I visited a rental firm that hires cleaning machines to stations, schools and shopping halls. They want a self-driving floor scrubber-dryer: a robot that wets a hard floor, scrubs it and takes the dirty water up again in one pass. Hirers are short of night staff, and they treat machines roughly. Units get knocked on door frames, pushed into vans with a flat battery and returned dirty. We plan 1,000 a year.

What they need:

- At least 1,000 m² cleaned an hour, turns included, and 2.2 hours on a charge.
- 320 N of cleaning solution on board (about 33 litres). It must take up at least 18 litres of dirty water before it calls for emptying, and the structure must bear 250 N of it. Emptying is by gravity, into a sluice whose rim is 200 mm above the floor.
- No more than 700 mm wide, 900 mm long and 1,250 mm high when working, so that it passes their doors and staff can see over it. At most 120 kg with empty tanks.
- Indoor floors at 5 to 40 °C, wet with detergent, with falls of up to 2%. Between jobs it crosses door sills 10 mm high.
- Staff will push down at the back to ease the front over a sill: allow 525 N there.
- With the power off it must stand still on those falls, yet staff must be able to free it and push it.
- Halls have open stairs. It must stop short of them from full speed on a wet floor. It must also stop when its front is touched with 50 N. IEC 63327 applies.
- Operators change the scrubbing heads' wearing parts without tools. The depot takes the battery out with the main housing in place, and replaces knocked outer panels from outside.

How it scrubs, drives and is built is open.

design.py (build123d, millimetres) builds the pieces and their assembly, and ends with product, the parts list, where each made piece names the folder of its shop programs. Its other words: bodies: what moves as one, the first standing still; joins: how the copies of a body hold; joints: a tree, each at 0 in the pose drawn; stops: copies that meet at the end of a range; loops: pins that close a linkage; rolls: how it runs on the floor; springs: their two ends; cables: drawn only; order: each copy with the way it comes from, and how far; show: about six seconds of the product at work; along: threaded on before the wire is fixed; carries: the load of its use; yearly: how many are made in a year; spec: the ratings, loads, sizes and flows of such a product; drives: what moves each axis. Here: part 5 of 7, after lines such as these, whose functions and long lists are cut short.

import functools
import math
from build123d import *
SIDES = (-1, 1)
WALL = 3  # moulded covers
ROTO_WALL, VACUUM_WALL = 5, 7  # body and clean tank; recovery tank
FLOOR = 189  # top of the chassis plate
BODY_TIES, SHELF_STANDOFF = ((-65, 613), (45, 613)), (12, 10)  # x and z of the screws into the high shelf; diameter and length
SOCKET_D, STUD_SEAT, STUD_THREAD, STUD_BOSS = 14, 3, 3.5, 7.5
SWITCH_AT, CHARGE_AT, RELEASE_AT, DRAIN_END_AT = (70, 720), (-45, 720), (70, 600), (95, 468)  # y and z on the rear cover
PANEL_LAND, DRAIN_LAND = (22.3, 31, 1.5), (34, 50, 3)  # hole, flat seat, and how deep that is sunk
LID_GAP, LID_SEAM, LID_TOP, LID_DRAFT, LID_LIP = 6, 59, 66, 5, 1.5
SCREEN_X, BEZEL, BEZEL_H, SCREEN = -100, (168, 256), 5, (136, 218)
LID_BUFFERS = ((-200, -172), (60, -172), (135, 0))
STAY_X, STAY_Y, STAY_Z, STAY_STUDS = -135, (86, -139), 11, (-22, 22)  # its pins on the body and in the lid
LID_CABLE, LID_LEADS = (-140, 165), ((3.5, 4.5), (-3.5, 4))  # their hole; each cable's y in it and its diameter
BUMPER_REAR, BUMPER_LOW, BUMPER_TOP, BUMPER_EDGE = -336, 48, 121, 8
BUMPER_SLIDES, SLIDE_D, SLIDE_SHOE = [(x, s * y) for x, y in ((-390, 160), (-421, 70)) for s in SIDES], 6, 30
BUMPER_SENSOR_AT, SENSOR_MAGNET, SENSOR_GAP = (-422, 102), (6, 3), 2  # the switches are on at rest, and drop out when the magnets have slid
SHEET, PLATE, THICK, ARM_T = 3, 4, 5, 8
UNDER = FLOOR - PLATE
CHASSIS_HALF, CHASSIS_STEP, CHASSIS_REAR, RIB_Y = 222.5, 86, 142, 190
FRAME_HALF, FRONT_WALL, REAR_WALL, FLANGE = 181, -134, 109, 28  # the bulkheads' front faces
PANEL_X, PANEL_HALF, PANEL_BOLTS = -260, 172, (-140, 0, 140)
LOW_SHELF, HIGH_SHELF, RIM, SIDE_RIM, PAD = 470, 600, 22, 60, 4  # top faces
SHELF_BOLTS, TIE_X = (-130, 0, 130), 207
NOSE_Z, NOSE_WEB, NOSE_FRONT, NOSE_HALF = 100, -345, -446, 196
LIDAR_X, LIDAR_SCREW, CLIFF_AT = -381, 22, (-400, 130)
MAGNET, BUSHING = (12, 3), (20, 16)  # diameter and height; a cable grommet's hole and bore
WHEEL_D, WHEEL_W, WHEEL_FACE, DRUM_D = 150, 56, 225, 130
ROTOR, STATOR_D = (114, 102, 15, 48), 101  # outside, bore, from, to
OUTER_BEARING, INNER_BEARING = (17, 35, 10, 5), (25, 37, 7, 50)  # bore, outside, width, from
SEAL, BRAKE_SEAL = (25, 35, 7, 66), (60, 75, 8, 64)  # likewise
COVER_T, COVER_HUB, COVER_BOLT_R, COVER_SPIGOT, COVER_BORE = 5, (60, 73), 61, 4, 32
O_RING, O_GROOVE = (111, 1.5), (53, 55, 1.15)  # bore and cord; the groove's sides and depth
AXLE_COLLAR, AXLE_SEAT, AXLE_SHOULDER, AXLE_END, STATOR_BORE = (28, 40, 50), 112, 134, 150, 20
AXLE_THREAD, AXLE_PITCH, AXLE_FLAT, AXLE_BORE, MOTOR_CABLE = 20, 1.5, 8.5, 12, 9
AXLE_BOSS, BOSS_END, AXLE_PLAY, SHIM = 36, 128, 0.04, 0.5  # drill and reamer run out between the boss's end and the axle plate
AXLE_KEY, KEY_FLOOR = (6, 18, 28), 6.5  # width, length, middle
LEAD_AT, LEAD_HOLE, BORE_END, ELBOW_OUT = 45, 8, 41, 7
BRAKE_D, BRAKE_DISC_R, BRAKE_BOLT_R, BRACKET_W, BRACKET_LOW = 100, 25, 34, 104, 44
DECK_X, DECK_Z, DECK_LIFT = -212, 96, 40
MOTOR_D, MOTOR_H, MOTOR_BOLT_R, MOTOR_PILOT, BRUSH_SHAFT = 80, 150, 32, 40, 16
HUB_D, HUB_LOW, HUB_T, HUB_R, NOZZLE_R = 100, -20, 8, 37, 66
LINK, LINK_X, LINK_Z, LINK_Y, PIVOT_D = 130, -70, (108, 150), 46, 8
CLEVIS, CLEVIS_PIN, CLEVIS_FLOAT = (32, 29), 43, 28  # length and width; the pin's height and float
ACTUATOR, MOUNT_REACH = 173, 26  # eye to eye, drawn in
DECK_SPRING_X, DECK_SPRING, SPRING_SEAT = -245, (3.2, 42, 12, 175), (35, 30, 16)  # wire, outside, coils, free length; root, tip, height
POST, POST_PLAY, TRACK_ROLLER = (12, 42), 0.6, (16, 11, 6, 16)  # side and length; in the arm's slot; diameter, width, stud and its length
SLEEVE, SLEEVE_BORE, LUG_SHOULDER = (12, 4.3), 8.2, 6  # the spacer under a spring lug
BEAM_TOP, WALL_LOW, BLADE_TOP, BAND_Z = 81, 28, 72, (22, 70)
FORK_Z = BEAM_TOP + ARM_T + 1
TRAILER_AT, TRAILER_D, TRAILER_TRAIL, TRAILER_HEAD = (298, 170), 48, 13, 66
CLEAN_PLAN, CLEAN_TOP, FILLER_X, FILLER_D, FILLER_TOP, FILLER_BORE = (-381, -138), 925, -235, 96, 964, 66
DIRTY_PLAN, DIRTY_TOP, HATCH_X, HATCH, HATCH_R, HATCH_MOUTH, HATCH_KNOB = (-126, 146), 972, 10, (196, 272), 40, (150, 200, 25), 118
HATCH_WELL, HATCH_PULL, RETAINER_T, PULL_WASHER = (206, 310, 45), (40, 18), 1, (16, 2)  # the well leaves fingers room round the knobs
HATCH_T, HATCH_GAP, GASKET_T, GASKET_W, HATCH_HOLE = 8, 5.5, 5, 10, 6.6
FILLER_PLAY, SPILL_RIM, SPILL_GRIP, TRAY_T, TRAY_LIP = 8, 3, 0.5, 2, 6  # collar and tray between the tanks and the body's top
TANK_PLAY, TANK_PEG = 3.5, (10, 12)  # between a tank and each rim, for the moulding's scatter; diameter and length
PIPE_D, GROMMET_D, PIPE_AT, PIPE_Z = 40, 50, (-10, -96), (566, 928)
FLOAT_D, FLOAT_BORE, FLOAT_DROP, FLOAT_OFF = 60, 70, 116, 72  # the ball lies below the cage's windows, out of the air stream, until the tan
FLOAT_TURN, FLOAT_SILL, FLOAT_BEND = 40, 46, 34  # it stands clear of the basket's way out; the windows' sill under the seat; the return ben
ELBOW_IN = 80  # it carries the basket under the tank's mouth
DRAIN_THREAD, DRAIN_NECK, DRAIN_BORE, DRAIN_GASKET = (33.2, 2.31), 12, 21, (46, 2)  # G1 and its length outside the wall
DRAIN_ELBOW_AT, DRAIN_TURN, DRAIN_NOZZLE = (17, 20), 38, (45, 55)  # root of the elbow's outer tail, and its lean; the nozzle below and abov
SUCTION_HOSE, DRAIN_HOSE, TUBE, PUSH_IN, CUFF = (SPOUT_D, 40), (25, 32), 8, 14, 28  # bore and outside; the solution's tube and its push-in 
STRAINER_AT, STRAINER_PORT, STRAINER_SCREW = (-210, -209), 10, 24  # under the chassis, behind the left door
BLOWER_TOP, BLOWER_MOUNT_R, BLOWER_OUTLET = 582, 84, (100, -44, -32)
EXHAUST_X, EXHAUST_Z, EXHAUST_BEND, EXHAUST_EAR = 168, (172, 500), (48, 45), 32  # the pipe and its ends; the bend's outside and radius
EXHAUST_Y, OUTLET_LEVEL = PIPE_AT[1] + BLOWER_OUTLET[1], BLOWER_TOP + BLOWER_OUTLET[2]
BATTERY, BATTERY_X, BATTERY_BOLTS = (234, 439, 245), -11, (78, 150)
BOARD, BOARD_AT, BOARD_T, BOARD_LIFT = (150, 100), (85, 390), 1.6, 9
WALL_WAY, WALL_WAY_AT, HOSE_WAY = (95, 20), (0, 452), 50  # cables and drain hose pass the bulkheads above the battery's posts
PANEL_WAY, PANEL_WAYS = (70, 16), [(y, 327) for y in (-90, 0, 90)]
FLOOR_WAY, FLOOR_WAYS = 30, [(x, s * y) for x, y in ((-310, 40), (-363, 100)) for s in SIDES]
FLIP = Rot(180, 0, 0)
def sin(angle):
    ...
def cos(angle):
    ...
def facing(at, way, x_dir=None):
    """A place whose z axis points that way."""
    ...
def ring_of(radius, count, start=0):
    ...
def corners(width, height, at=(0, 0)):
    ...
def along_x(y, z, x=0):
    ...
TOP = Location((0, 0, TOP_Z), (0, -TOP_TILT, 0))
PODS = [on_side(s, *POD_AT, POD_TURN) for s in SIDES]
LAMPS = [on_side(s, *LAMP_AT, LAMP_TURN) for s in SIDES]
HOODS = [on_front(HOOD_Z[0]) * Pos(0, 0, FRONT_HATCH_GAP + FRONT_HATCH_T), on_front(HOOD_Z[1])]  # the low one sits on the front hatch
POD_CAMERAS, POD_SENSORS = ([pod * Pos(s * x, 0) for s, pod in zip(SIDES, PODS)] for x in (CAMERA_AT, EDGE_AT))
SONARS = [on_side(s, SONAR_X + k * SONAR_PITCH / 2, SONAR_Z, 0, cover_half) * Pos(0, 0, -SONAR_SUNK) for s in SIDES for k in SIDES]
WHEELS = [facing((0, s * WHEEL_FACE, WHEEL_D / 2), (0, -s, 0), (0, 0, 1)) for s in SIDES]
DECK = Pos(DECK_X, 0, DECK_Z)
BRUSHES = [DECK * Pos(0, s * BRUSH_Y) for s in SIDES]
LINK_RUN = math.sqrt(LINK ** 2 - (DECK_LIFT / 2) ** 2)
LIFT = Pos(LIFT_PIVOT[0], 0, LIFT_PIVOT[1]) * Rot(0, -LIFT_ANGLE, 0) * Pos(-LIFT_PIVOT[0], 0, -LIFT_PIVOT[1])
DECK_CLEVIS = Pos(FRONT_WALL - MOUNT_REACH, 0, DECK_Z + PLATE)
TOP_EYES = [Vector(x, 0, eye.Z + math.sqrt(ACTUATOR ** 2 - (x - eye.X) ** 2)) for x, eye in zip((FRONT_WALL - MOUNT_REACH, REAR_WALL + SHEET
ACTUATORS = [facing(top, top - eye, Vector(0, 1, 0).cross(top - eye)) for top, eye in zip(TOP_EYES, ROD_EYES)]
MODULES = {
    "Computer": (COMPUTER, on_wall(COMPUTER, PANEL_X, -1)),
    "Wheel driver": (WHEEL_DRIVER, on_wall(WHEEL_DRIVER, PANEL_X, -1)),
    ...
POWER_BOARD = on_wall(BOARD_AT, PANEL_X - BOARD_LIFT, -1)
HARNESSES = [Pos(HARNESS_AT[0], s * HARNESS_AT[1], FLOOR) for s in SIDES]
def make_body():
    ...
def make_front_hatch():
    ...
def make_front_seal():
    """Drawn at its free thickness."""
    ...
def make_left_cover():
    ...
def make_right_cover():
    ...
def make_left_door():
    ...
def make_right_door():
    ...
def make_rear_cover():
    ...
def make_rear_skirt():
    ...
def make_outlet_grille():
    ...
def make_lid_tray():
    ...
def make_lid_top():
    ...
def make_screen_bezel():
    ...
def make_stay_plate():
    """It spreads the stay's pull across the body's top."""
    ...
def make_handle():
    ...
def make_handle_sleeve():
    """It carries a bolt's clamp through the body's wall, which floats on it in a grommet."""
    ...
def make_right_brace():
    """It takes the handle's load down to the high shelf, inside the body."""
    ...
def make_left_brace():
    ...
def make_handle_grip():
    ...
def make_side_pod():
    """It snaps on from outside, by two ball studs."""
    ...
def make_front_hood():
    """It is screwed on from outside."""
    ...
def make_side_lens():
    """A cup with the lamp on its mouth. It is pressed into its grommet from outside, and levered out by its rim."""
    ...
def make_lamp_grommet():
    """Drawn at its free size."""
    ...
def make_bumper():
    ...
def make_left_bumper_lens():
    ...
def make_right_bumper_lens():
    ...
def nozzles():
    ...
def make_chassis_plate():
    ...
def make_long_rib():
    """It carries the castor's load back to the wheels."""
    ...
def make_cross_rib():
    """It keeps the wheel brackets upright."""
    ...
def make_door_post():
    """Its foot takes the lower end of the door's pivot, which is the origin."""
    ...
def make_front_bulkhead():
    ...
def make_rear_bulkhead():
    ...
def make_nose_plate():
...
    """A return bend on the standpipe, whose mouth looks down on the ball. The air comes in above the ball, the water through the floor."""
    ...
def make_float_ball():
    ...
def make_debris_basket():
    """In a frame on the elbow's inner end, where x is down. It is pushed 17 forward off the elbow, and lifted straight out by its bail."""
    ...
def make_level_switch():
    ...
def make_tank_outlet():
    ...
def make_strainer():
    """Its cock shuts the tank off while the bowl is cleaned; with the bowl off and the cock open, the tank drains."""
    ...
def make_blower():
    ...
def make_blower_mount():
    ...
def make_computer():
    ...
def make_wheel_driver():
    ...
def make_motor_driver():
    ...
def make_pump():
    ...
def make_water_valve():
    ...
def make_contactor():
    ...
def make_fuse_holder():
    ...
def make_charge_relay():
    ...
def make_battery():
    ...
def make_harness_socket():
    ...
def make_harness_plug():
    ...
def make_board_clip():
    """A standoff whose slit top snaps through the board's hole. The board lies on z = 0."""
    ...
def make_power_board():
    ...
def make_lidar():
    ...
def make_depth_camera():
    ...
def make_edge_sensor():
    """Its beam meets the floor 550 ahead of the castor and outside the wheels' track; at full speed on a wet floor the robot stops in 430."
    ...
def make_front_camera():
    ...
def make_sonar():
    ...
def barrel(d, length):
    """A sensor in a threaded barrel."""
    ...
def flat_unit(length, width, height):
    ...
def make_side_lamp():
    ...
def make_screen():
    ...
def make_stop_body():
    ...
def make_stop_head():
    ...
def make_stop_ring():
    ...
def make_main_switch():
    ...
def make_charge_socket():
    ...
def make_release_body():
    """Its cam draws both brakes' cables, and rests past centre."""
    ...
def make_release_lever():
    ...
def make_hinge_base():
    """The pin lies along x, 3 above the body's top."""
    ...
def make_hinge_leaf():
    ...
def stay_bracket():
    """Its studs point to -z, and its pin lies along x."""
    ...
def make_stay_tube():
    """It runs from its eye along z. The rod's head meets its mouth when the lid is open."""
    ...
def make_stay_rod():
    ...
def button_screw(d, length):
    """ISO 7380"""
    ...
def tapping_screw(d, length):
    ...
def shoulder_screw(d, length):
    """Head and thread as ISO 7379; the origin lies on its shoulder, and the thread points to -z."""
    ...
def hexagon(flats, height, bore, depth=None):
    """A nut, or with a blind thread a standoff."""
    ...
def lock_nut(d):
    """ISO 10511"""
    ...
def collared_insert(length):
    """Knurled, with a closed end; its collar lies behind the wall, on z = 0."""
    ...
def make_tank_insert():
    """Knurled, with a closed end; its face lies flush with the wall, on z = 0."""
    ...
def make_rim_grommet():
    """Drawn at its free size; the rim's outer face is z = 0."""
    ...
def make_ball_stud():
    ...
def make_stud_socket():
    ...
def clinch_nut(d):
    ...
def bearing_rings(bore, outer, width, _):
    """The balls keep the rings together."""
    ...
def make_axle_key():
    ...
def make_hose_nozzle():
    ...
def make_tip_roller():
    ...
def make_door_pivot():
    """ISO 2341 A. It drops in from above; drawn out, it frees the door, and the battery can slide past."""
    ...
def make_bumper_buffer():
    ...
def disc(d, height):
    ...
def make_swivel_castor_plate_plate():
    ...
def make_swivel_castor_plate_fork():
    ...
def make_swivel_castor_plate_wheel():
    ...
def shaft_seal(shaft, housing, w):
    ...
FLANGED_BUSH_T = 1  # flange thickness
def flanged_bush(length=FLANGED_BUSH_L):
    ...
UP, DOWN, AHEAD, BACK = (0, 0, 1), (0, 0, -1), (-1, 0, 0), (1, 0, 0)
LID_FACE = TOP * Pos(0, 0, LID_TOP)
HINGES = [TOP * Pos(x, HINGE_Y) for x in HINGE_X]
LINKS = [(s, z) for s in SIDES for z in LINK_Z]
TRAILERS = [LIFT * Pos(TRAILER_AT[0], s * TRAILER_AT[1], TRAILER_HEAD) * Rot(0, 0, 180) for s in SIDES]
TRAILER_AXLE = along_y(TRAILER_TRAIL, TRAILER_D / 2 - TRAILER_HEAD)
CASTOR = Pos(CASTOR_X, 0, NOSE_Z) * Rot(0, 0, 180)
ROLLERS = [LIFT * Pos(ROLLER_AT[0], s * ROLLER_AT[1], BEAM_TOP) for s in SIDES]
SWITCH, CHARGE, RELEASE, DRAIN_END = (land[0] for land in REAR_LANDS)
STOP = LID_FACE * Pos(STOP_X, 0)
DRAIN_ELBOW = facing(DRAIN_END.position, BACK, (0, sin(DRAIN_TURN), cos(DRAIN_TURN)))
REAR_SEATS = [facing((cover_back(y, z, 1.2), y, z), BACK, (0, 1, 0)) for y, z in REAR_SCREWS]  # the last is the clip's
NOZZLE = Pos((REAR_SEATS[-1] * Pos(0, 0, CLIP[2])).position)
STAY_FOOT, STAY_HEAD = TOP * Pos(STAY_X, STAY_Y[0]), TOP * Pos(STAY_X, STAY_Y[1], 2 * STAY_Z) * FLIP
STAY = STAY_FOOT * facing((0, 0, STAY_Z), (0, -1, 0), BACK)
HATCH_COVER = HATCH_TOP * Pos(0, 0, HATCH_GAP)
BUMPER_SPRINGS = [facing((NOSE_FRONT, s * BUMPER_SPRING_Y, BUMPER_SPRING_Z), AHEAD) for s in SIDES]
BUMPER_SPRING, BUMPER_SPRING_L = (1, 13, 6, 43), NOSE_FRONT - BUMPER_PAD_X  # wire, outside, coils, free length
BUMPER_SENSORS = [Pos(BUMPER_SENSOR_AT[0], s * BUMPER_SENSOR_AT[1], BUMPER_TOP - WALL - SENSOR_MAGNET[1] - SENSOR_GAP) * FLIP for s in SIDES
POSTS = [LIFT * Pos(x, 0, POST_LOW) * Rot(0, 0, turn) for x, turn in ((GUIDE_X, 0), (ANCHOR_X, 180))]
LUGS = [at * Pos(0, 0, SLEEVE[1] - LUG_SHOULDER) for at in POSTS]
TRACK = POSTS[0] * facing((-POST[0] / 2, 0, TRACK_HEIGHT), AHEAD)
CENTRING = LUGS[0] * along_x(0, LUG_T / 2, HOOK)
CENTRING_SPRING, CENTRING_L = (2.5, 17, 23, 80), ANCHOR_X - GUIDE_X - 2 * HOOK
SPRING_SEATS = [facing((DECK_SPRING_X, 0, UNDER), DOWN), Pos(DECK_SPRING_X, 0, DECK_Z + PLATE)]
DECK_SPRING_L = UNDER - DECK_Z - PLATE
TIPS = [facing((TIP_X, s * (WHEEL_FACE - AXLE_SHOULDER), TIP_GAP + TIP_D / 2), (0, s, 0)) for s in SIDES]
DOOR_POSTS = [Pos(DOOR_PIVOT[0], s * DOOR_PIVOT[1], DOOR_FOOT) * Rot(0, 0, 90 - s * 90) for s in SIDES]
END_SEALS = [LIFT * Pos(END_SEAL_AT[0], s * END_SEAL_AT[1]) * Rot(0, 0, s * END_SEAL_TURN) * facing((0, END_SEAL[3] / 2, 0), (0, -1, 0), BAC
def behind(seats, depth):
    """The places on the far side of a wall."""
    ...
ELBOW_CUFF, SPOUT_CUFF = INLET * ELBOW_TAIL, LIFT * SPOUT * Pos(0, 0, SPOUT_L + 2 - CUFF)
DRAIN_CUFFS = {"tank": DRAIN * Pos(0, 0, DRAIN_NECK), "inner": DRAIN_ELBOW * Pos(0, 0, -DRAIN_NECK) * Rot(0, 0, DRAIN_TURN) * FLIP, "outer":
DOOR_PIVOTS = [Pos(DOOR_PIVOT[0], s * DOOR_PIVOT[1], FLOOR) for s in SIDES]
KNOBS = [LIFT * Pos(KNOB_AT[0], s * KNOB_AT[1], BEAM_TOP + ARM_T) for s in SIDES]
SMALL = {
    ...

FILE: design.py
    "Wall trim": {name: [facing((x, *WALL_WAY_AT), (w, 0, 0), (0, 1, 0))] for name, x, w in (("front trims", FRONT_WALL, -1), ("rear trims", REAR_WALL + SHEET, 1))},
    "Panel trim": {"panel trims": [facing((PANEL_X + SHEET, *at), BACK, (0, 1, 0)) for at in PANEL_WAYS]},
    "Hose trim": {"hose trim": [along_x(*DRAIN_END_AT, REAR_WALL + SHEET)]},
    "Floor trim": {"floor trims": [Pos(*at, FLOOR) for at in FLOOR_WAYS]},
    "Bumper lamp": {"bumper lamps": [facing((-436, s * 166, BUMPER_TOP - WALL), DOWN, (cos(45), s * sin(45), 0)) for s in SIDES]},
    "Tank pad": {"low pads": [Pos(x, 0, LOW_SHELF) for x in (-330, -164)], "high pads": [Pos(x, 0, HIGH_SHELF) for x in (-62, 100)]},
    "Pipe seal": {"tank seals": [INLET, PIPE_PORT], "blower seal": [Pos(*PIPE_AT, BLOWER_TOP)], "exhaust seal": [Pos(EXHAUST_X, EXHAUST_Y, FLOOR)]},
    "Suction cuff": {"elbow cuff": [ELBOW_CUFF], "spout cuff": [SPOUT_CUFF]},
    "Suction clamp": {"elbow clamp": [ELBOW_CUFF], "spout clamp": [SPOUT_CUFF]},
    "Drain cuff": {f"{name} cuff": [at] for name, at in DRAIN_CUFFS.items()},
    "Drain clamp": {f"{name} clamp": [at] for name, at in DRAIN_CUFFS.items()},
    "Drain nut": {"tank backnut": [DRAIN], "cover backnut": behind([DRAIN_ELBOW], WALL)},
    "Exhaust clamp": {"exhaust clamps": EXHAUST_ENDS},
    "Port seal": {"clean ports": [OUTLET, LEVELS[0]], "dirty port": LEVELS[1:]},
}


def places(kind):
    return [at for group in SMALL[kind].values() for at in group]


def members(group):
    """Name and place of each copy in a group."""
    kind = next(k for k, groups in SMALL.items() if group in groups)
    labels = [g for g, row in SMALL[kind].items() for _ in row]
    return [(f"{kind}-{k}", at) for k, (label, at) in enumerate(zip(labels, places(kind)), 1) if label == group]


def names(*groups):
    return [name for group in groups for name, _ in members(group)]


def both(name, count=2):
    return [f"{name}-{k}" for k in range(1, count + 1)]


def point(place, *at):
    return [round(v, 3) for v in (place * Pos(*at)).position]


def way(place, direction=UP):
    return [round(v, 6) for v in (place * Pos(*direction)).position - place.position]


if __name__ == "__main__":
    assembly = Compound(children=[
        make_chassis_plate(),  # Chassis plate-1
        make_front_bulkhead(),  # Front bulkhead-1
        make_rear_bulkhead(),  # Rear bulkhead-1
        make_nose_plate(),  # Nose plate-1
        *[Pos(0, s * RIB_Y) * make_long_rib() for s in SIDES],  # Long rib
        make_cross_rib(),  # Cross rib-1
        *[at * make_door_post() for at in DOOR_POSTS],  # Door post
        *[at * make_wheel_bracket() for at in WHEELS],  # Wheel bracket
        *[at * make_axle_boss() for at in WHEELS],  # Axle boss
        *[Pos(0, s * (WHEEL_FACE - AXLE_SHOULDER - THICK / 2), WHEEL_D / 2) * make_axle_plate() for s in SIDES],  # Axle plate
        *[at * make_tip_roller() for at in TIPS],  # Tip roller
        *[at * shoulder_screw(10, 16) for at in TIPS],  # Tip screw
        *[Pos(0, s * (LINK_Y - THICK / 2)) * make_keel_plate() for s in SIDES],  # Keel plate
        *[facing(eye - Vector(w * MOUNT_REACH, 0, 0), (w, 0, 0), UP) * make_actuator_mount() for eye, w in zip(TOP_EYES, SIDES)],  # Actuator mount
        make_electronics_panel(),  # Electronics panel-1
        make_low_shelf(),  # Low shelf-1
        make_high_shelf(),  # High shelf-1

        *[at * make_wheel_drum() for at in WHEELS],  # Wheel drum
        *[at * make_tyre() for at in WHEELS],  # Tyre
        *[at * make_wheel_cover() for at in WHEELS],  # Wheel cover
        *[at * make_wheel_axle() for at in WHEELS],  # Wheel axle
        *[at * Pos(KEY_FLOOR, 0, AXLE_KEY[2]) * make_axle_key() for at in WHEELS],  # Axle key
        *[at * make_stator() for at in WHEELS],  # Stator
        *[at * make_magnet_ring() for at in WHEELS],  # Magnet ring
        *[at * Pos(0, 0, OUTER_BEARING[3]) * bearing_rings(*OUTER_BEARING)[0] for at in WHEELS],  # Outer bearing inner ring
        *[at * Pos(0, 0, OUTER_BEARING[3]) * bearing_rings(*OUTER_BEARING)[1] for at in WHEELS],  # Outer bearing outer ring
        *[at * Pos(0, 0, INNER_BEARING[3]) * bearing_rings(*INNER_BEARING)[0] for at in WHEELS],  # Inner bearing inner ring
        *[at * Pos(0, 0, INNER_BEARING[3]) * bearing_rings(*INNER_BEARING)[1] for at in WHEELS],  # Inner bearing outer ring
        *[at * Pos(0, 0, OUTER_BEARING[2] + OUTER_BEARING[3]) * ring_piece(17.05, 22, 0, SHIM) for at in WHEELS],  # Bearing shim
        *[at * Pos(0, 0, AXLE_END) * make_cable_seal() for at in WHEELS],  # Cable seal
        *[at * Pos(0, 0, SEAL[3]) * shaft_seal(*SEAL[:3]) for at in WHEELS],  # Shaft seal
        *[at * Pos(0, 0, BRAKE_SEAL[3] + BRAKE_SEAL[2]) * FLIP * shaft_seal(*BRAKE_SEAL[:3]) for at in WHEELS],  # Brake seal
        *[at * Pos(0, 0, sum(O_GROOVE[:2]) / 2) * make_cover_ring() for at in WHEELS],  # Cover O-ring
        *[at * ring_piece(50.06, 58, ROTOR[3] + 1, WHEEL_W - COVER_SPIGOT) for at in WHEELS],  # Encoder ring
        *[at * make_encoder_reader() for at in WHEELS],  # Encoder reader
        *[at * make_brake_disc() for at in WHEELS],  # Brake disc
        *[at * make_brake_magnet() for at in WHEELS],  # Brake magnet
        *[at * Pos(0, 0, AXLE_SHOULDER + THICK) * hexagon(30, 10, AXLE_THREAD) for at in WHEELS],  # Axle nut
        CASTOR * make_swivel_castor_plate_plate(),  # Castor plate-1
        CASTOR * make_swivel_castor_plate_fork(),  # Castor fork-1
        CASTOR * make_swivel_castor_plate_wheel(),  # Castor wheel-1

        DECK * make_deck_plate(),  # Deck plate-1
        DECK * make_deck_apron(),  # Deck apron-1
        Pos(LINK_X - LINK_RUN, 0, DECK_Z + PLATE) * make_deck_bracket(),  # Deck bracket-1
        *[DECK_CLEVIS * Pos(0, s * (CLEVIS[1] - SHEET) / 2) * make_clevis_cheek() for s in SIDES],  # Clevis cheek
        *[facing((LINK_X, s * (LINK_Y + 1 + PLATE / 2), z), (0, 1, 0), (-LINK_RUN, 0, DECK_LIFT / 2)) * make_deck_link() for s, z in LINKS],  # Deck link
        *[at * make_spring_seat() for at in SPRING_SEATS],  # Spring seat
        SPRING_SEATS[0] * ring_piece(DECK_SPRING[1] - 2 * DECK_SPRING[0], DECK_SPRING[1], 0, DECK_SPRING_L),  # Deck spring-1
        *[at * make_brush_motor() for at in BRUSHES],  # Brush motor
        *[at * make_brush_shaft() for at in BRUSHES],  # Brush motor shaft
        *[at * make_brush_hub() for at in BRUSHES],  # Brush hub
        *[at * Pos(0, 0, HUB_LOW) * FLIP * make_brush_pilot() for at in BRUSHES],  # Brush pilot
        *[at * make_brush() for at in BRUSHES],  # Brush
        *[at * make_brush_ring() for at in BRUSHES],  # Brush ring
        *[DECK * Pos(*at, PLATE) * make_hose_nozzle() for at in nozzles()],  # Hose nozzle
        ACTUATORS[0] * make_actuator_case(),  # Deck actuator-1
        ACTUATORS[0] * make_actuator_rod(),  # Deck actuator rod-1
        ACTUATORS[1] * make_actuator_case(),  # Squeegee actuator-1
        ACTUATORS[1] * make_actuator_rod(),  # Squeegee actuator rod-1

        LIFT * make_lift_fork(),  # Lift fork-1
        *[LIFT * Pos(0, s * (CLEVIS[1] - SHEET) / 2, FORK_Z + PLATE) * make_fork_rib() for s in SIDES],  # Fork rib
        LIFT * make_swing_arm(),  # Swing arm-1
        *[at * make_spring_post() for at in POSTS],  # Spring post
        TRACK * make_track_stud(),  # Track roller stud-1
        TRACK * make_track_roller(),  # Track roller-1
        POSTS[0] * FLIP * shoulder_screw(8, LUG_SHOULDER),  # Guide screw-1
        *[at * Pos(0, 0, -LUG_SHOULDER) * make_guide_sleeve() for at in POSTS],  # Guide sleeve
        *[at * make_spring_lug() for at in LUGS],  # Spring lug
        POSTS[1] * FLIP * shoulder_screw(8, LUG_SHOULDER),  # Spring anchor-1
        CENTRING * ring_piece(CENTRING_SPRING[1] - 2 * CENTRING_SPRING[0], CENTRING_SPRING[1], 0, CENTRING_L),  # Centring spring-1
        LIFT * make_squeegee_beam(),  # Squeegee beam-1
        LIFT * make_rear_wall(),  # Rear wall-1
        LIFT * make_front_wall(),  # Front wall-1
        LIFT * SPOUT * make_suction_spout(),  # Suction spout-1
        *[at * make_end_seal() for at in END_SEALS],  # End seal
        LIFT * make_rear_blade(),  # Rear blade-1
        LIFT * make_front_blade(),  # Front blade-1
        LIFT * make_rear_band(),  # Rear band-1
        LIFT * make_front_band(),  # Front band-1
        *[at * ring_piece(10.3, 18, 0, 1) for at in ROLLERS],  # Roller washer
        *[at * Pos(0, 0, 1) * make_guard_roller() for at in ROLLERS],  # Guard roller
        *[at * shoulder_screw(10, 16) for at in ROLLERS],  # Roller screw
        *[at * make_castor_stem() for at in TRAILERS],  # Trailer stem
        *[at * castor_fork(TRAILER_D, 16, TRAILER_TRAIL, TRAILER_HEAD, 28, 2) for at in TRAILERS],  # Trailer fork

        *[at * TRAILER_AXLE * castor_wheel(TRAILER_D, 16) for at in TRAILERS],  # Trailer wheel
        *[at * Pos(0, 0, BEAM_TOP - PLATE - 4 - TRAILER_HEAD) * hexagon(13, 4, 8) for at in TRAILERS],  # Trailer nut
        *[at * Pos(0, 0, BEAM_TOP - TRAILER_HEAD) * star_knob(36, 32, 8) for at in TRAILERS],  # Trailer knob
        *[at * star_knob(32, 20, 8, 20) for at in KNOBS],  # Squeegee knob

        make_clean_tank(),  # Clean tank-1
        Pos(FILLER_X, 0, FILLER_TOP) * make_filler_cap(),  # Filler cap-1
        make_filler_collar(),  # Filler collar-1
        OUTLET * make_tank_outlet(),  # Tank outlet-1
        Pos(*STRAINER_AT, UNDER) * make_strainer(),  # Strainer-1
        make_recovery_tank(),  # Recovery tank-1
        make_hatch_tray(),  # Hatch tray-1
        HATCH_TOP * Pos(0, 0, TRAY_T) * make_hatch_gasket(),  # Hatch gasket-1
        HATCH_COVER * make_hatch_cover(),  # Hatch cover-1
        HATCH_COVER * Pos(0, 0, HATCH_T) * make_hatch_pull(),  # Hatch pull-1
        HATCH_COVER * FLIP * ring_piece(6.1, PULL_WASHER[0], 0, PULL_WASHER[1]),  # Pull washer-1
        *[HATCH_COVER * Pos(0, s * HATCH_KNOB, HATCH_T) * star_knob(32, 18, 6, 20) for s in SIDES],  # Hatch knob
        Pos(*PIPE_AT) * make_standpipe(),  # Standpipe-1
        FLOAT_AT * make_float_cage(),  # Float cage-1
        FLOAT_AT * Pos(0, 0, FLOAT_D / 2 - FLOAT_DROP) * make_float_ball(),  # Float ball-1
        FLOAT_AT * ring_piece(FLOAT_BORE + 4.5, FLOAT_BORE + 20, -FLOAT_SILL - 4, -4),  # Air filter-1
        INLET * make_hose_elbow(),  # Hose elbow-1
        DRAIN * make_drain_spigot(),  # Drain spigot-1
        DRAIN * Pos(0, 0, -VACUUM_WALL) * ring_piece(DRAIN_LAND[0], DRAIN_GASKET[0], -DRAIN_GASKET[1], 0),  # Drain gasket-1
        DRAIN_ELBOW * make_drain_elbow(),  # Drain elbow-1
        REAR_SEATS[-1] * make_drain_clip(),  # Drain clip-1
        NOZZLE * make_drain_nozzle(),  # Drain nozzle-1
        NOZZLE * Pos(0, 0, DRAIN_NOZZLE[1]) * plug_cap(DRAIN_HOSE[0], 34, 14),  # Drain plug-1
        INLET * Pos(0, 0, -ELBOW_IN) * make_debris_basket(),  # Debris basket-1
        *[at * make_level_switch() for at in LEVELS],  # Level sensor
        Pos(*PIPE_AT, BLOWER_TOP) * make_blower(),  # Blower-1
        make_exhaust_bend(),  # Exhaust bend-1
        Pos(EXHAUST_X, EXHAUST_Y) * make_exhaust_pipe(),  # Exhaust pipe-1
        *[Pos(*at, BLOWER_TOP) * make_blower_mount() for at in blower_mounts()],  # Blower mount
        MODULES["Pump"][1] * make_pump(),  # Pump-1
        MODULES["Water valve"][1] * make_water_valve(),  # Water valve-1

        Pos(BATTERY_X, 0, FLOOR) * make_battery(),  # Battery-1
        MODULES["Fuse holder"][1] * make_fuse_holder(),  # Fuse holder-1
        MODULES["Contactor"][1] * make_contactor(),  # Contactor-1
        MODULES["Charge relay"][1] * make_charge_relay(),  # Charge relay-1
        MODULES["Computer"][1] * make_computer(),  # Computer-1
        MODULES["Wheel driver"][1] * make_wheel_driver(),  # Wheel driver-1
        MODULES["Motor driver"][1] * make_motor_driver(),  # Motor driver-1
        POWER_BOARD * make_power_board(),  # Power board-1
        *[at * make_harness_socket() for at in HARNESSES],  # Harness socket
        *[at * make_harness_plug() for at in HARNESSES],  # Harness plug
        Pos(LIDAR_X, 0, UNDER) * make_lidar(),  # Lidar-1
        *[Pos(CLIFF_AT[0], s * CLIFF_AT[1], NOSE_Z + PLATE - 30) * barrel(12, 30) for s in SIDES],  # Cliff sensor
        *[at * barrel(8, 30) for at in BUMPER_SENSORS],  # Bumper sensor
        *[at * make_depth_camera() for at in POD_CAMERAS],  # Depth camera
        *[at * make_edge_sensor() for at in POD_SENSORS],  # Edge sensor
        *[at * make_front_camera() for at in HOODS],  # Front camera
        *[facing(at.position, (0, math.copysign(1, at.position.Y), 0)) * make_sonar() for at in SONARS],  # Sonar
        SWITCH * make_main_switch(),  # Main switch-1
        CHARGE * make_charge_socket(),  # Charge socket-1
        CHARGE * Pos(0, 0, 4) * plug_cap(17, 33, 6, False),  # Socket cap-1
        RELEASE * make_release_body(),  # Brake release-1
        RELEASE * make_release_lever(),  # Brake release lever-1

        make_body(),  # Body-1
        make_front_hatch(),  # Front hatch-1
        make_front_seal(),  # Front seal-1
        TOP * Pos(*LID_CABLE) * make_lid_grommet(),  # Lid grommet-1
        make_left_brace(),  # Left brace-1
        make_right_brace(),  # Right brace-1
        make_left_cover(),  # Left cover-1
        make_right_cover(),  # Right cover-1
        make_left_door(),  # Left door-1
        make_right_door(),  # Right door-1
        *[at * make_door_pivot() for at in DOOR_PIVOTS],  # Door pivot
        *[at * ring_piece(6.4, 12, 0, 1.6) for at in DOOR_POSTS],  # Door washer
        make_rear_cover(),  # Rear cover-1
        make_rear_skirt(),  # Rear skirt-1
        make_outlet_grille(),  # Outlet grille-1
        make_handle(),  # Handle-1
        make_handle_grip(),  # Handle grip-1
        *[at * make_side_pod() for at in PODS],  # Side pod
        *[at * make_front_hood() for at in HOODS],  # Front hood
        *[at * make_side_lens() for at in LAMPS],  # Side lens
        *[at * make_side_lamp() for at in LAMPS],  # Side lamp
        *[at * make_lamp_grommet() for at in LAMPS],  # Lamp grommet
        make_bumper(),  # Bumper-1
        make_left_bumper_lens(),  # Left bumper lens-1
        make_right_bumper_lens(),  # Right bumper lens-1
        *[at * ring_piece(BUMPER_SPRING[1] - 2 * BUMPER_SPRING[0], BUMPER_SPRING[1], 0, BUMPER_SPRING_L) for at in BUMPER_SPRINGS],  # Bumper spring
        TOP * make_lid_tray(),  # Lid tray-1
        TOP * make_lid_top(),  # Lid top-1
        LID_FACE * Pos(SCREEN_X, 0) * make_screen_bezel(),  # Screen bezel-1
        LID_FACE * Pos(SCREEN_X, 0) * make_screen(),  # Screen-1
        STOP * make_stop_ring(),  # Stop ring-1
        STOP * make_stop_body(),  # Stop button-1
        STOP * make_stop_head(),  # Stop button head-1
        *[at * make_hinge_base() for at in HINGES],  # Hinge base
        *[at * make_hinge_leaf() for at in HINGES],  # Hinge leaf
        STAY_FOOT * stay_bracket(),  # Stay foot-1
        STAY_HEAD * stay_bracket(),  # Stay head-1
        STAY * make_stay_tube(),  # Stay tube-1
        STAY * make_stay_rod(),  # Stay rod-1
        TOP * Pos(STAY_X, 0, -ROTO_WALL - PLATE) * make_stay_plate(),  # Stay plate-1
        *[TOP * Pos(*at, LID_GAP) * ring_piece(0, 12, -LID_GAP, 0) for at in LID_BUFFERS],  # Lid buffer

        *[at * button_screw(3, 6) for at in places("Screw M3x6")],  # Screw M3x6
        *[at * button_screw(4, 8) for at in places("Screw M4x8")],  # Screw M4x8
        *[at * button_screw(4, 10) for at in places("Screw M4x10")],  # Screw M4x10
        *[at * button_screw(4, 12) for at in places("Screw M4x12")],  # Screw M4x12
        *[at * button_screw(4, 20) for at in places("Screw M4x20")],  # Screw M4x20
        *[at * button_screw(5, 10) for at in places("Screw M5x10")],  # Screw M5x10
        *[at * button_screw(5, 12) for at in places("Screw M5x12")],  # Screw M5x12
        *[at * button_screw(5, 20) for at in places("Screw M5x20")],  # Screw M5x20
        *[at * button_screw(6, 12) for at in places("Screw M6x12")],  # Screw M6x12
        *[at * button_screw(6, 16) for at in places("Screw M6x16")],  # Screw M6x16
        *[at * button_screw(6, 20) for at in places("Screw M6x20")],  # Screw M6x20
        *[at * button_screw(6, 25) for at in places("Screw M6x25")],  # Screw M6x25
        *[at * button_screw(6, 30) for at in places("Screw M6x30")],  # Screw M6x30
        *[at * button_screw(6, 35) for at in places("Screw M6x35")],  # Screw M6x35
        *[at * button_screw(8, 16) for at in places("Screw M8x16")],  # Screw M8x16
        *[at * make_handle_sleeve() for at in places("Handle sleeve")],  # Handle sleeve
        *[at * make_sleeve_grommet() for at in places("Sleeve grommet")],  # Sleeve grommet
        *[at * ring_piece(4.3, 12, 0, 1) for at in places("Large washer M4")],  # Large washer M4
        *[at * ring_piece(6.2, TANK_PEG[0], 0, TANK_PEG[1]) for at in places("Tank peg")],  # Tank peg
        *[at * make_rim_grommet() for at in places("Rim grommet")],  # Rim grommet
        *[at * ring_piece(6.05, 12, 0, RETAINER_T) for at in places("Knob retainer")],  # Knob retainer
        *[at * ring_piece(5.3, 10, 0, 1) for at in places("Washer M5")],  # Washer M5
        *[at * lock_nut(4) for at in places("Lock nut M4")],  # Lock nut M4
        *[at * lock_nut(5) for at in places("Lock nut M5")],  # Lock nut M5
        *[at * lock_nut(8) for at in places("Lock nut M8")],  # Lock nut M8
        *[at * hexagon(10, 3, 6) for at in places("Jam nut M6")],  # Jam nut M6
        *[at * hexagon(13, 4, 8) for at in places("Jam nut M8")],  # Jam nut M8
        *[at * hexagon(10, 4, 5) for at in places("Weld nut M5")],  # Weld nut M5
        *[at * hexagon(14, 6.5, 8) for at in places("Weld nut M8")],  # Weld nut M8
        *[at * ring_piece(6, SHELF_STANDOFF[0], 0, SHELF_STANDOFF[1]) for at in places("Shelf standoff")],  # Shelf standoff
        *[at * make_ball_stud() for at in places("Ball stud")],  # Ball stud
        *[at * make_stud_socket() for at in places("Stud socket")],  # Stud socket
        *[at * ring_piece(6.4, LEAD_HOLE + 0.35, 0, 8) for at in places("Lead sleeve")],  # Lead sleeve
        *[at * tapping_screw(4.2, 13) for at in places("Tapping screw 4.2x13")],  # Tapping screw 4.2x13
        *[at * tapping_screw(2.9, 6.5) for at in places("Tapping screw 2.9x6.5")],  # Tapping screw 2.9x6.5
        *[at * ring_piece(3.2, 9, 0, 0.8) for at in places("Bezel washer")],  # Bezel washer
        *[at * shoulder_screw(8, 6) for at in places("Pivot screw")],  # Pivot screw
        *[at * shoulder_screw(8, 8) for at in places("Fork screw")],  # Fork screw
        *[at * shoulder_screw(8, 10) for at in places("Swing screw")],  # Swing screw
        *[at * Pos(0, 0, FLANGED_BUSH_T) * FLIP * flanged_bush() for at in places("Pivot bush")],  # Pivot bush
        *[at * Pos(0, 0, FLANGED_BUSH_T) * FLIP * flanged_bush(ARM_T + 1.5) for at in places("Swing bush")],  # Swing bush
        *[at * shoulder_screw(8, 30) for at in places("Eye pin")],  # Eye pin
        *[at * lock_nut(6) for at in places("Lock nut M6")],  # Lock nut M6
        *[at * ring_piece(PIVOT_D + 0.04, PIVOT_D + 2, -10, 10) for at in places("Eye bush")],  # Eye bush
        *[at * collared_insert(ROTO_WALL) for at in places("Body insert")],  # Body insert
        *[at * collared_insert(HATCH_BARREL) for at in places("Hatch insert")],  # Hatch insert
        *[at * make_tank_insert() for at in places("Tank insert")],  # Tank insert
        *[at * ring_piece(4, 5, -5, 0) for at in places("Insert M4x5")],  # Insert M4x5
        *[at * ring_piece(5, 6, -5, 0) for at in places("Insert M5x5")],  # Insert M5x5
        *[at * ring_piece(5, 6, -10, 0) for at in places("Insert M5x10")],  # Insert M5x10
        *[at * shoulder_screw(SLIDE_D, 6) for at in places("Slide screw")],  # Slide screw
        *[at * ring_piece(6.4, SLIDE_SHOE, 0, 1.5) for at in places("Slide washer")],  # Slide washer
        *[at * clinch_nut(5) for at in places("Clinch nut")],  # Clinch nut
        *[at * clinch_nut(4) for at in places("Clinch nut M4")],  # Clinch nut M4
        *[at * FLIP * make_board_clip() for at in places("Board clip")],  # Board clip
        *[at * FLIP * Pos(0, 0, -BOARD_LIFT - SHEET) * ring_piece(3, 4.2, 0, BOARD_LIFT + SHEET) for at in places("Board standoff")],  # Board standoff
        *[at * hexagon(8, TIE_X - REAR_WALL - SHEET, 5, 16) for at in places("Long standoff")],  # Long standoff
        *[at * disc(*MAGNET) for at in places("Magnet")],  # Magnet
        *[at * disc(*SENSOR_MAGNET) for at in places("Sensor magnet")],  # Sensor magnet
        *[at * make_bumper_buffer() for at in places("Bumper buffer")],  # Bumper buffer
        *[at * hexagon(27, 5, 22) for at in places("Panel nut")],  # Panel nut
        *[at * hexagon(17, 4, 12) for at in places("Cliff sensor nut")],  # Cliff sensor nut
        *[at * hexagon(13, 4, 8) for at in places("Bumper sensor nut")],  # Bumper sensor nut
        *[at * make_grommet() for at in places("Grommet")],  # Grommet
        *[at * flat_unit(76, 18, 3) for at in places("Bumper lamp")],  # Bumper lamp
        *[at * edge_trim(*WALL_WAY, SHEET) for at in places("Wall trim")],  # Wall trim
        *[at * edge_trim(*PANEL_WAY, SHEET) for at in places("Panel trim")],  # Panel trim
        *[at * edge_trim(HOSE_WAY, HOSE_WAY, SHEET) for at in places("Hose trim")],  # Hose trim
        *[at * edge_trim(FLOOR_WAY, FLOOR_WAY, PLATE) for at in places("Floor trim")],  # Floor trim
        *[at * make_port_seal() for at in places("Port seal")],  # Port seal
        *[at * make_tank_pad() for at in places("Tank pad")],  # Tank pad
        *[at * make_pipe_seal() for at in places("Pipe seal")],  # Pipe seal
        *[at * hose_cuff(*SUCTION_HOSE) for at in places("Suction cuff")],  # Suction cuff
        *[at * hose_cuff(*DRAIN_HOSE) for at in places("Drain cuff")],  # Drain cuff
        *[at * hose_clamp(SUCTION_HOSE[1]) for at in places("Suction clamp")],  # Suction clamp
        *[at * hose_clamp(DRAIN_HOSE[1]) for at in places("Drain clamp")],  # Drain clamp
        *[at * hexagon(41, 8, DRAIN_THREAD[0]) for at in places("Drain nut")],  # Drain nut
        *[at * hose_clamp(EXHAUST_BEND[0]) for at in places("Exhaust clamp")],  # Exhaust clamp
    ])

# ---------------------------------------------------------------- product

NAVY, GREY, BLACK, STEEL, FRAME = "#2b3c55 plastic", "#9b9ea3 paint", "black plastic", "stainless steel", "black paint"
GREEN = "#8dffb4 plastic"


def made(material, finish, *pieces, **more):
    return {name: {"folder": name.lower().replace(" ", "_"), "material": material, "finish": finish, **more} for name in pieces}


def bought(name, finish, material, grams, *threads, **more):
    return {"bought": name, "finish": finish, "material": material, "grams": grams, **({"threads": list(threads)} if threads else {}), **more}


def thread(d, start, end, male=False, pitch=None):
    coarse = {3: 0.5, 4: 0.7, 5: 0.8, 6: 1, 8: 1.25, 10: 1.5, 16: 2}
    return {"male": male, "d": d, "pitch": pitch or coarse[d], "from": list(start), "to": list(end)}


def tapped(d, points, z0, z1):
    return [thread(d, (*at, z0), (*at, z1)) for at in points]


def stud(d, z0, z1, pitch=None):
    return thread(d, (0, 0, z0), (0, 0, z1), True, pitch)


def module(name, finish, grams):
    return bought(name, finish, "aluminium", grams)


def drain_thread(z0, z1, male=True):
    return thread(DRAIN_THREAD[0], (0, 0, z0), (0, 0, z1), male, DRAIN_THREAD[1])


def shoulder(d, length, grams):
    size, run = {6: (5, 9.5), 8: (6, 11), 10: (8, 13)}[d]
    return bought(f"shoulder screw {d} x {length} M{size}, A2", STEEL, "stainless steel 304", grams, stud(size, 0, -run))


HUB_KIT = "frameless outer-rotor hub motor 114 x 33, 24 V 200 W, 8 N m, 20 N m peak, Hall sensors"
ENCODER = "magnetic encoder ring and reader 58, 4096 counts"
BRAKE = "enclosed spring-applied brake 100 x 48, IP65, 18 N m, 24 V 24 W, with splined hub and cable release"
RELEASE_UNIT = "quarter-turn release lever 22 mm for two Bowden cables, over centre, with a switch, 1 NC, 24 V 1 A"
FRONT_CASTOR = "swivel castor, top plate 77 x 67, 75 x 25 polyurethane, 75 kg"
TRAILER = "stainless swivel castor 48 x 16, stem M8 x 36"
GEARMOTOR = "brushless geared motor 80, 24 V 150 W, 18:1, 7 N m, 180 rpm, sealed shaft"
BRUSH = "disc brush 9 inch, nylon bristles, with a water dam, three lugs and a steel ring"
DECK_RAM = "linear actuator 24 V 20 W, 750 N, 12 mm/s, stroke 60, IP66, self-locking, end switches and Hall feedback"
SQUEEGEE_RAM = "linear actuator 24 V 20 W, 300 N, 20 mm/s, stroke 50, IP66, self-locking, end switches and Hall feedback"
STOP_UNIT = "emergency stop button 22 mm, 34 mm head, twist release, 2 NC"
HINGE_UNIT = "friction hinge 56, 3 N m, with four M5 studs"
STAY_UNIT = "telescopic lid stay 225 to 360, 600 N, with two brackets on M5 studs"
TRACK_UNIT = "stainless stud track roller KR 16, sealed, 3 kN"
FLOAT_UNIT = "float shut-off with return bend for 40 mm pipe, 60 mm ball"
SUCTION_UNIT = "cuff of the suction stretch hose, 32 mm bore"
DRAIN_UNIT = "drain hose, 25 mm bore"

PIECES = {
    **made("mild steel S235", FRAME, "Chassis plate", "Front bulkhead", "Rear bulkhead", "Nose plate", "Wheel bracket", "Keel plate", "Actuator mount", "Low shelf", "High shelf",
           "Long rib", "Cross rib", "Door post", "Axle boss", "Axle plate", "Left brace", "Right brace", "Stay plate"),
    **made("aluminium 5052-H32", "aluminium", "Electronics panel"),
    **made("aluminium 6061-T6", "aluminium", "Wheel drum", "Wheel cover", "Brush hub", "Brush pilot", "Handle sleeve"),
    **made("stainless steel 303", STEEL, "Wheel axle"),
    **made("stainless steel 304", STEEL, "Deck plate", "Deck bracket", "Deck link", "Clevis cheek", "Lift fork", "Swing arm", "Squeegee beam", "Rear wall", "Front wall", "Suction spout", "Rear band", "Front band",
           "Fork rib", "Spring post", "Spring lug", "Centring spring", "Bumper spring", "Deck spring"),
    **made("TPU", "#8f979c plastic", "Tyre"),
    **made("rubber EPDM", "black rubber", "Deck apron", "Tank pad", "End seal", "Filler cap", "Filler collar", "Hatch tray", "Handle grip"),
    **made("foam", "dark grey", "Hatch gasket"),  # closed-cell EPDM
    **made("rubber NR", "#8c2a24 rubber", "Rear blade"),
    **made("rubber NR", "#5d6660 rubber", "Front blade"),
    **made("acetal (POM)", "white plastic", "Guide sleeve", "Spring seat"),
    **made("PA6", "#b9bcc0 plastic", "Guard roller"),
    **made("HDPE", NAVY, "Body"),
    **made("HDPE", "#e4e6e2 plastic", "Clean tank"),
    **made("HDPE", "#55595e plastic", "Recovery tank"),
    **made("acrylic", "clear", "Hatch cover"),
    **made("PVC", "grey plastic", "Standpipe", "Exhaust pipe"),
    **made("ABS", GREY, "Left cover", "Right cover", "Left door", "Right door", "Rear cover", "Rear skirt"),
    **made("ABS", NAVY, "Lid tray", "Lid top", "Side pod", "Front hood", "Front hatch"),
    **made("ABS", BLACK, "Bumper", "Outlet grille", "Screen bezel"),
    **made("PC", GREEN, "Side lens", "Left bumper lens", "Right bumper lens"),
    **made("aluminium A356", GREY, "Handle"),
    **made("FR4", "green", "Power board"),

    "Stator": bought(HUB_KIT, "copper", "electrical steel", 1500),
    "Magnet ring": bought(HUB_KIT, "zinc steel", "steel", 520),
    "Encoder ring": bought(ENCODER, BLACK, "steel", 15),
    "Encoder reader": bought(ENCODER, BLACK, "plastic", 6),
    "Brake disc": bought(BRAKE, "zinc steel", "steel", 160),
    "Brake magnet": bought(BRAKE, "black paint", "steel", 1750, *tapped(5, ring_of(BRAKE_BOLT_R, 3), AXLE_SEAT, AXLE_SEAT - 10)),
    "Brake seal": bought("rotary shaft seal 60 x 75 x 8, type A, nbr", "black rubber", "rubber", 24),
    "Brake release": bought(RELEASE_UNIT, BLACK, "zinc", 70, stud(22, 0, -12, 1.5)),
    "Brake release lever": bought(RELEASE_UNIT, "red plastic", "PA6", 15),
    "Cover O-ring": {"bought": "ORING 111x1.5"},
    "Bearing shim": bought("shim ring 17 x 22 x 0.5", "steel", "steel", 0.6),  # picked to leave the wheel 0.05 of end play
    "Lead sleeve": bought("silicone sleeving 6.4 bore, 1 wall, 8 long", "white rubber", "silicone", 0.2),
    "Cable seal": bought("right-angle cable seal 9 in 12", "black rubber", "rubber NBR", 2.5),
    "Tip roller": bought("nylon roller 40 x 15, bore 10, 80 kg", BLACK, "PA6", 17),
    "Tip screw": shoulder(10, 16, 24),
    **{f"Outer bearing {ring} ring": {"bought": "BEARING 6003"} for ring in ("inner", "outer")},
    **{f"Inner bearing {ring} ring": {"bought": "BEARING 6805"} for ring in ("inner", "outer")},  # both with C3 play, for their tight seats
    "Shaft seal": bought("rotary shaft seal 25 x 35 x 7, type A, nbr", "black rubber", "rubber", 7),
    "Axle key": bought("parallel key DIN 6885 A 6 x 6 x 18", "steel", "steel C45", 5),
    "Axle nut": {"bought": "ISO4035 M20x1.5"},
    "Castor plate": bought(FRONT_CASTOR, "zinc steel", "zinc steel", 153),
    "Castor fork": bought(FRONT_CASTOR, "zinc steel", "zinc steel", 194),
    "Castor wheel": bought(FRONT_CASTOR, "grey", "rubber", 87),
    "Brush motor": bought(GEARMOTOR, "black paint", "aluminium", 3000, *tapped(6, ring_of(MOTOR_BOLT_R, 4), PLATE, PLATE + 13)),
    "Brush motor shaft": bought(GEARMOTOR, "steel", "stainless steel 304", 130, *tapped(6, [(0, 0)], HUB_LOW + 0.5, HUB_LOW + 16.5)),
    "Brush": bought(BRUSH, "#3c5fa8 plastic", "PP", 560),
    "Brush ring": bought(BRUSH, "zinc steel", "steel", 70),
    "Hose nozzle": bought("push-in fitting for 8 mm tube, M10 x 1", "brass", "brass", 20, stud(10, 0, -7, 1)),
    "Deck actuator": bought(DECK_RAM, "aluminium", "aluminium", 750),
    "Deck actuator rod": bought(DECK_RAM, STEEL, "stainless steel 304", 130),
    "Squeegee actuator": bought(SQUEEGEE_RAM, "aluminium", "aluminium", 750),
    "Squeegee actuator rod": bought(SQUEEGEE_RAM, STEEL, "stainless steel 304", 130),
    "Guide screw": shoulder(8, LUG_SHOULDER, 10),
    "Track roller stud": bought(TRACK_UNIT, STEEL, "stainless steel 440C", 8, stud(6, -TRACK_ROLLER[3] / 2, -TRACK_ROLLER[3])),
    "Track roller": bought(TRACK_UNIT, STEEL, "stainless steel 440C", 11),
    "Fork screw": shoulder(8, 8, 11),
    "Swing screw": shoulder(8, 10, 11.5),
    "Roller screw": shoulder(10, 16, 24),
    "Door pivot": bought("clevis pin ISO 2341 A 6 x 90, A2", STEEL, "stainless steel 304", 21),
    "Pivot screw": shoulder(8, 6, 10),
    "Eye pin": shoulder(8, 30, 19),
    "Slide screw": shoulder(SLIDE_D, 6, 5),
    "Slide washer": bought("mudguard washer 6.4 x 30 x 1.5, A2", STEEL, "stainless steel 304", 8),
    "Eye bush": bought("plain sleeve bush 8 x 10 x 20, plastic", "dark grey plastic", "filled pa6 with solid lubricant", 0.8),
    "Door washer": {"bought": "NYLON M6"},
    "Spring anchor": shoulder(8, LUG_SHOULDER, 10),
    "Roller washer": bought("PTFE washer 10.3 x 18 x 1", "white plastic", "PTFE", 1),
    "Trailer stem": bought(TRAILER, STEEL, "stainless steel 304", 35, stud(8, 0, 36)),
    "Trailer fork": bought(TRAILER, STEEL, "stainless steel 304", 45),
    "Trailer wheel": bought(TRAILER, "black rubber", "rubber", 25),
    "Trailer nut": {"bought": "ISO4035 M8"},
    "Trailer knob": bought("star knob 36, M8 threaded bush", BLACK, "PA6", 25, *tapped(8, [(0, 0)], 0, 27)),
    "Squeegee knob": bought("star knob 32, M8 x 20 stainless stud", BLACK, "PA6", 21, stud(8, 0, -20)),
    "Hatch knob": bought("star knob 32, M6 x 20 stainless stud", BLACK, "PA6", 17, stud(6, 0, -20)),
    "Knob retainer": bought("retaining washer for M6 studs, 12 x 1, nylon", "white plastic", "PA6", 0.1),
    "Hatch pull": bought("mushroom knob 40 x 18, M6 threaded bush", BLACK, "PA6", 12, *tapped(6, [(0, 0)], 0, HATCH_PULL[1] - 5)),
    "Pull washer": bought("sealing washer 6 x 16 x 2, A2 with bonded EPDM", STEEL, "stainless steel 304", 1.6),
    "Tank outlet": bought("tank outlet, 12 mm barbed stem, push-in port for 8 mm tube", BLACK, "PP", 5),
    "Strainer": bought("bowl strainer with shut-off cock, push-in ports for 8 mm tube", BLACK, "PP", 55, *tapped(4, [(s * STRAINER_SCREW, 0) for s in SIDES], 0, -9)),
    "Float cage": bought(FLOAT_UNIT, BLACK, "PVC", 190),
    "Float ball": bought(FLOAT_UNIT, "white plastic", "PP", 45),  # 160 Pa would lift it; the air in the cage makes 16
    "Air filter": bought("open-cell foam filter sleeve 74.5 x 90 x 46", "dark grey", "foam", 3),
    "Hose elbow": bought("tank elbow 40 mm with a long leg and a 32 mm hose tail", BLACK, "PP", 54),
    "Drain spigot": bought("flanged tank connector G1 with a barbed 25 mm hose tail", BLACK, "PP", 18, drain_thread(0, DRAIN_NECK)),
    "Drain gasket": bought("flat gasket 34 x 46 x 2, EPDM", "black rubber", "rubber EPDM", 1.7),
    "Drain elbow": bought("bulkhead elbow G1 with two barbed 25 mm hose tails", BLACK, "PP", 35, drain_thread(0, -DRAIN_NECK)),
    "Drain nut": bought("backnut G1", BLACK, "PP", 5, drain_thread(0, 8, False)),
    "Drain clip": bought("snap-in pipe clip 32, for an M5 screw", BLACK, "PA6", 5),
    "Suction cuff": bought(SUCTION_UNIT, "black rubber", "rubber EPDM", 15),
    "Drain cuff": bought(DRAIN_UNIT + ": cuff", "black rubber", "rubber EPDM", 11),
    "Drain nozzle": bought(DRAIN_UNIT + ": end piece", BLACK, "PP", 30),
    "Drain plug": bought("tethered rubber plug for a 25 mm bore", "black rubber", "rubber EPDM", 11),
    "Exhaust bend": bought("reinforced hose bend 90 degrees, 40 mm bore", "black rubber", "rubber EPDM", 120),
    **{f"{use} clamp": bought(f"worm-drive hose clamp DIN 3017 {span} x 9, A2", STEEL, "stainless steel 304", grams) for use, span, grams in (("Drain", "25-40", 14), ("Suction", "30-45", 15), ("Exhaust", "40-60", 17))},
    "Port seal": bought("tank grommet 12 in 18", "black rubber", "rubber EPDM", 2.5),
    "Debris basket": bought("debris basket 100 x 80 x 64, perforated, with a bail", STEEL, "stainless steel 304", 120),
    "Pipe seal": bought("pipe-to-tank grommet 40 in 50", "black rubber", "rubber EPDM", 14),
    "Level sensor": bought("optical level switch, 12 mm barbed stem, 24 V", BLACK, "PC", 5),
    "Blower": bought("brushless bypass blower 140, 24 V 350 W, 12 kPa, with muffler", "#33363a plastic", "PA6-GF30", 1900),
    "Blower mount": bought("rubber buffer mount 15 x 15 M4, two tapped holes", "black rubber", "rubber NR", 9, *tapped(4, [(0, 0)], 15, 9.5), *tapped(4, [(0, 0)], 0, 5.5)),
    "Pump": module("diaphragm pump 24 V 12 W, 1 L/min, push-in ports for 8 mm tube", BLACK, 550),
    "Water valve": module("solenoid water valve 24 V 5 W, shut at rest, two outlets, push-in ports for 8 mm tube", "white plastic", 160),
    "Battery": bought("lithium iron phosphate battery 25.6 V 100 Ah, IP65 steel case, with protection circuit and thermistor", "#30343a paint", "steel", 22000,
                      *tapped(6, corners(2 * BATTERY_BOLTS[0], 2 * BATTERY_BOLTS[1]), 0, 12)),
    "Fuse holder": module("fuse block with three fuses, 58 V: 60 A, 40 A and 10 A", BLACK, 70),
    "Contactor": module("contactor 100 A with a mirror contact, coil 24 V 4 W", BLACK, 350),
    "Charge relay": module("sealed relay 50 A with an auxiliary NC contact, coil 24 V 2 W", BLACK, 90),
    "Computer": module("fanless computer 24 V 25 W, with CAN, powered Ethernet, USB, inertial unit and wireless module", "aluminium", 950),
    "Wheel driver": module("dual servo driver 24 V, 2 x 30 A peak, CAN, safe torque off", "black paint", 430),
    "Motor driver": module("scrubber motor controller 24 V: two brushes 20 A, blower 25 A, two actuators 4 A, CAN, enable input", "#2d5fa0 paint", 560),

    "Lidar": bought("2D lidar 270 degrees, 3 W, powered Ethernet", BLACK, "PC", 170, *tapped(4, [(0, s * LIDAR_SCREW) for s in SIDES], 0, -9)),
    "Cliff sensor": bought("infrared distance switch M12, 24 V", STEEL, "stainless steel 304", 20, stud(12, 0, 30, 1)),
    "Bumper sensor": bought("Hall proximity switch M8, 24 V, on over 15 mT, off under 10", STEEL, "stainless steel 304", 12, stud(8, 0, 30, 1)),
    "Cliff sensor nut": bought("thin nut M12 x 1", "zinc steel", "brass", 4, thread(12, (0, 0, 0), (0, 0, 4), pitch=1)),
    "Bumper sensor nut": bought("thin nut M8 x 1", "zinc steel", "brass", 3, thread(8, (0, 0, 0), (0, 0, 4), pitch=1)),
    "Grommet": bought("cable grommet 16 in 20, for 4 mm sheet", "black rubber", "rubber EPDM", 1.5),
    "Depth camera": bought("depth camera 60 x 16 x 22, USB 5 V 2 W", BLACK, "aluminium", 40),
    "Edge sensor": bought("time-of-flight distance switch 20 x 16 x 22, 2 m, 24 V, on while it sees the floor", BLACK, "PC", 12),
    "Front camera": bought("sealed wide-angle camera 18 mm, USB 5 V 1 W", BLACK, "aluminium", 18),
    "Sonar": bought("sealed ultrasonic sensor 18 mm in a rubber sleeve, 5 V, two on one bus", "black rubber", "rubber", 9),
    "Main switch": bought("rotary main switch 22 mm, 24 V 10 A", BLACK, "PA6", 30, stud(22, 0, -12, 1.5)),
    "Charge socket": bought("keyed charging socket 22 mm, 30 A, IP65, with a pilot pin and an NC switch that the plug opens", BLACK, "PA6", 25, stud(22, 0, -12, 1.5)),
    "Socket cap": bought("rubber cap for the charging socket", "black rubber", "rubber EPDM", 4),
    "Harness socket": bought("hybrid harness connector, 3 USB and 12 signal contacts, 24 V 3 A: surface socket", BLACK, "PA6", 35),
    "Harness plug": bought("hybrid harness connector, 3 USB and 12 signal contacts, 24 V 3 A: plug with cable clamp", BLACK, "PA6", 40),
    "Lid grommet": bought("sealing grommet for two cables, 20 mm hole in a 5 mm wall", "black rubber", "rubber EPDM", 4),
    "Sleeve grommet": bought("grommet 18 in 22, for a 5 mm wall", "black rubber", "rubber EPDM", 1.7),
    "Rim grommet": bought("grommet 10 in 16, for 3 mm sheet", "black rubber", "rubber EPDM", 1),
    "Lamp grommet": bought("oval lamp grommet 62 x 18, for a 68 x 24 slot in a 5 mm wall", "black rubber", "rubber EPDM", 4),
    "Front seal": bought("self-adhesive closed-cell EPDM foam tape 7 x 1.5, 800 long", "dark grey", "foam", 1.2),
    "Bumper buffer": bought("rubber buffer 20 x 20, one stud M6 x 10", "black rubber", "rubber NR", 14, stud(6, 0, -10)),
    "Panel nut": bought("panel nut M22 x 1.5", BLACK, "PA6", 3, thread(22, (0, 0, 0), (0, 0, 5), pitch=1.5)),
    "Screen": bought("10.1 inch touch screen, USB-C 5 V 6 W", "#1d4558 glass", "glass", 420),
    "Stop ring": bought("emergency stop legend ring 22 x 62", "yellow plastic", "ABS", 8),
    "Stop button": bought(STOP_UNIT, "red plastic", "PA6", 35, stud(22, 3, -14, 1.5)),
    "Stop button head": bought(STOP_UNIT, "red plastic", "PA6", 12),
    "Bumper lamp": bought("self-adhesive LED module, green, 24 V 1 W, IP67", GREEN, "PC", 6),
    "Side lamp": bought("oval LED module 61 x 17 with a plug lead, green, 24 V 1 W, IP67", GREEN, "PC", 7),
    "Wall trim": bought("oval cable grommet for a 95 x 20 slot in 3 mm sheet", "black rubber", "rubber EPDM", 2),
    "Panel trim": bought("oval cable grommet for a 70 x 16 slot in 3 mm sheet", "black rubber", "rubber EPDM", 1.5),
    "Hose trim": bought("grommet 48 in 50, for 3 mm sheet", "black rubber", "rubber EPDM", 1.5),
    "Floor trim": bought("cable grommet 28 in 30, for 4 mm sheet", "black rubber", "rubber EPDM", 1),
    "Ball stud": bought("ball stud 8 mm with a 3.5 tapping thread", "zinc steel", "steel", 3.5, stud(STUD_THREAD, 0, -7.2, -1.3)),
    "Stud socket": bought("rubber socket for an 8 mm ball stud, 14 mm hole, 40 N", "black rubber", "rubber EPDM", 1.6),
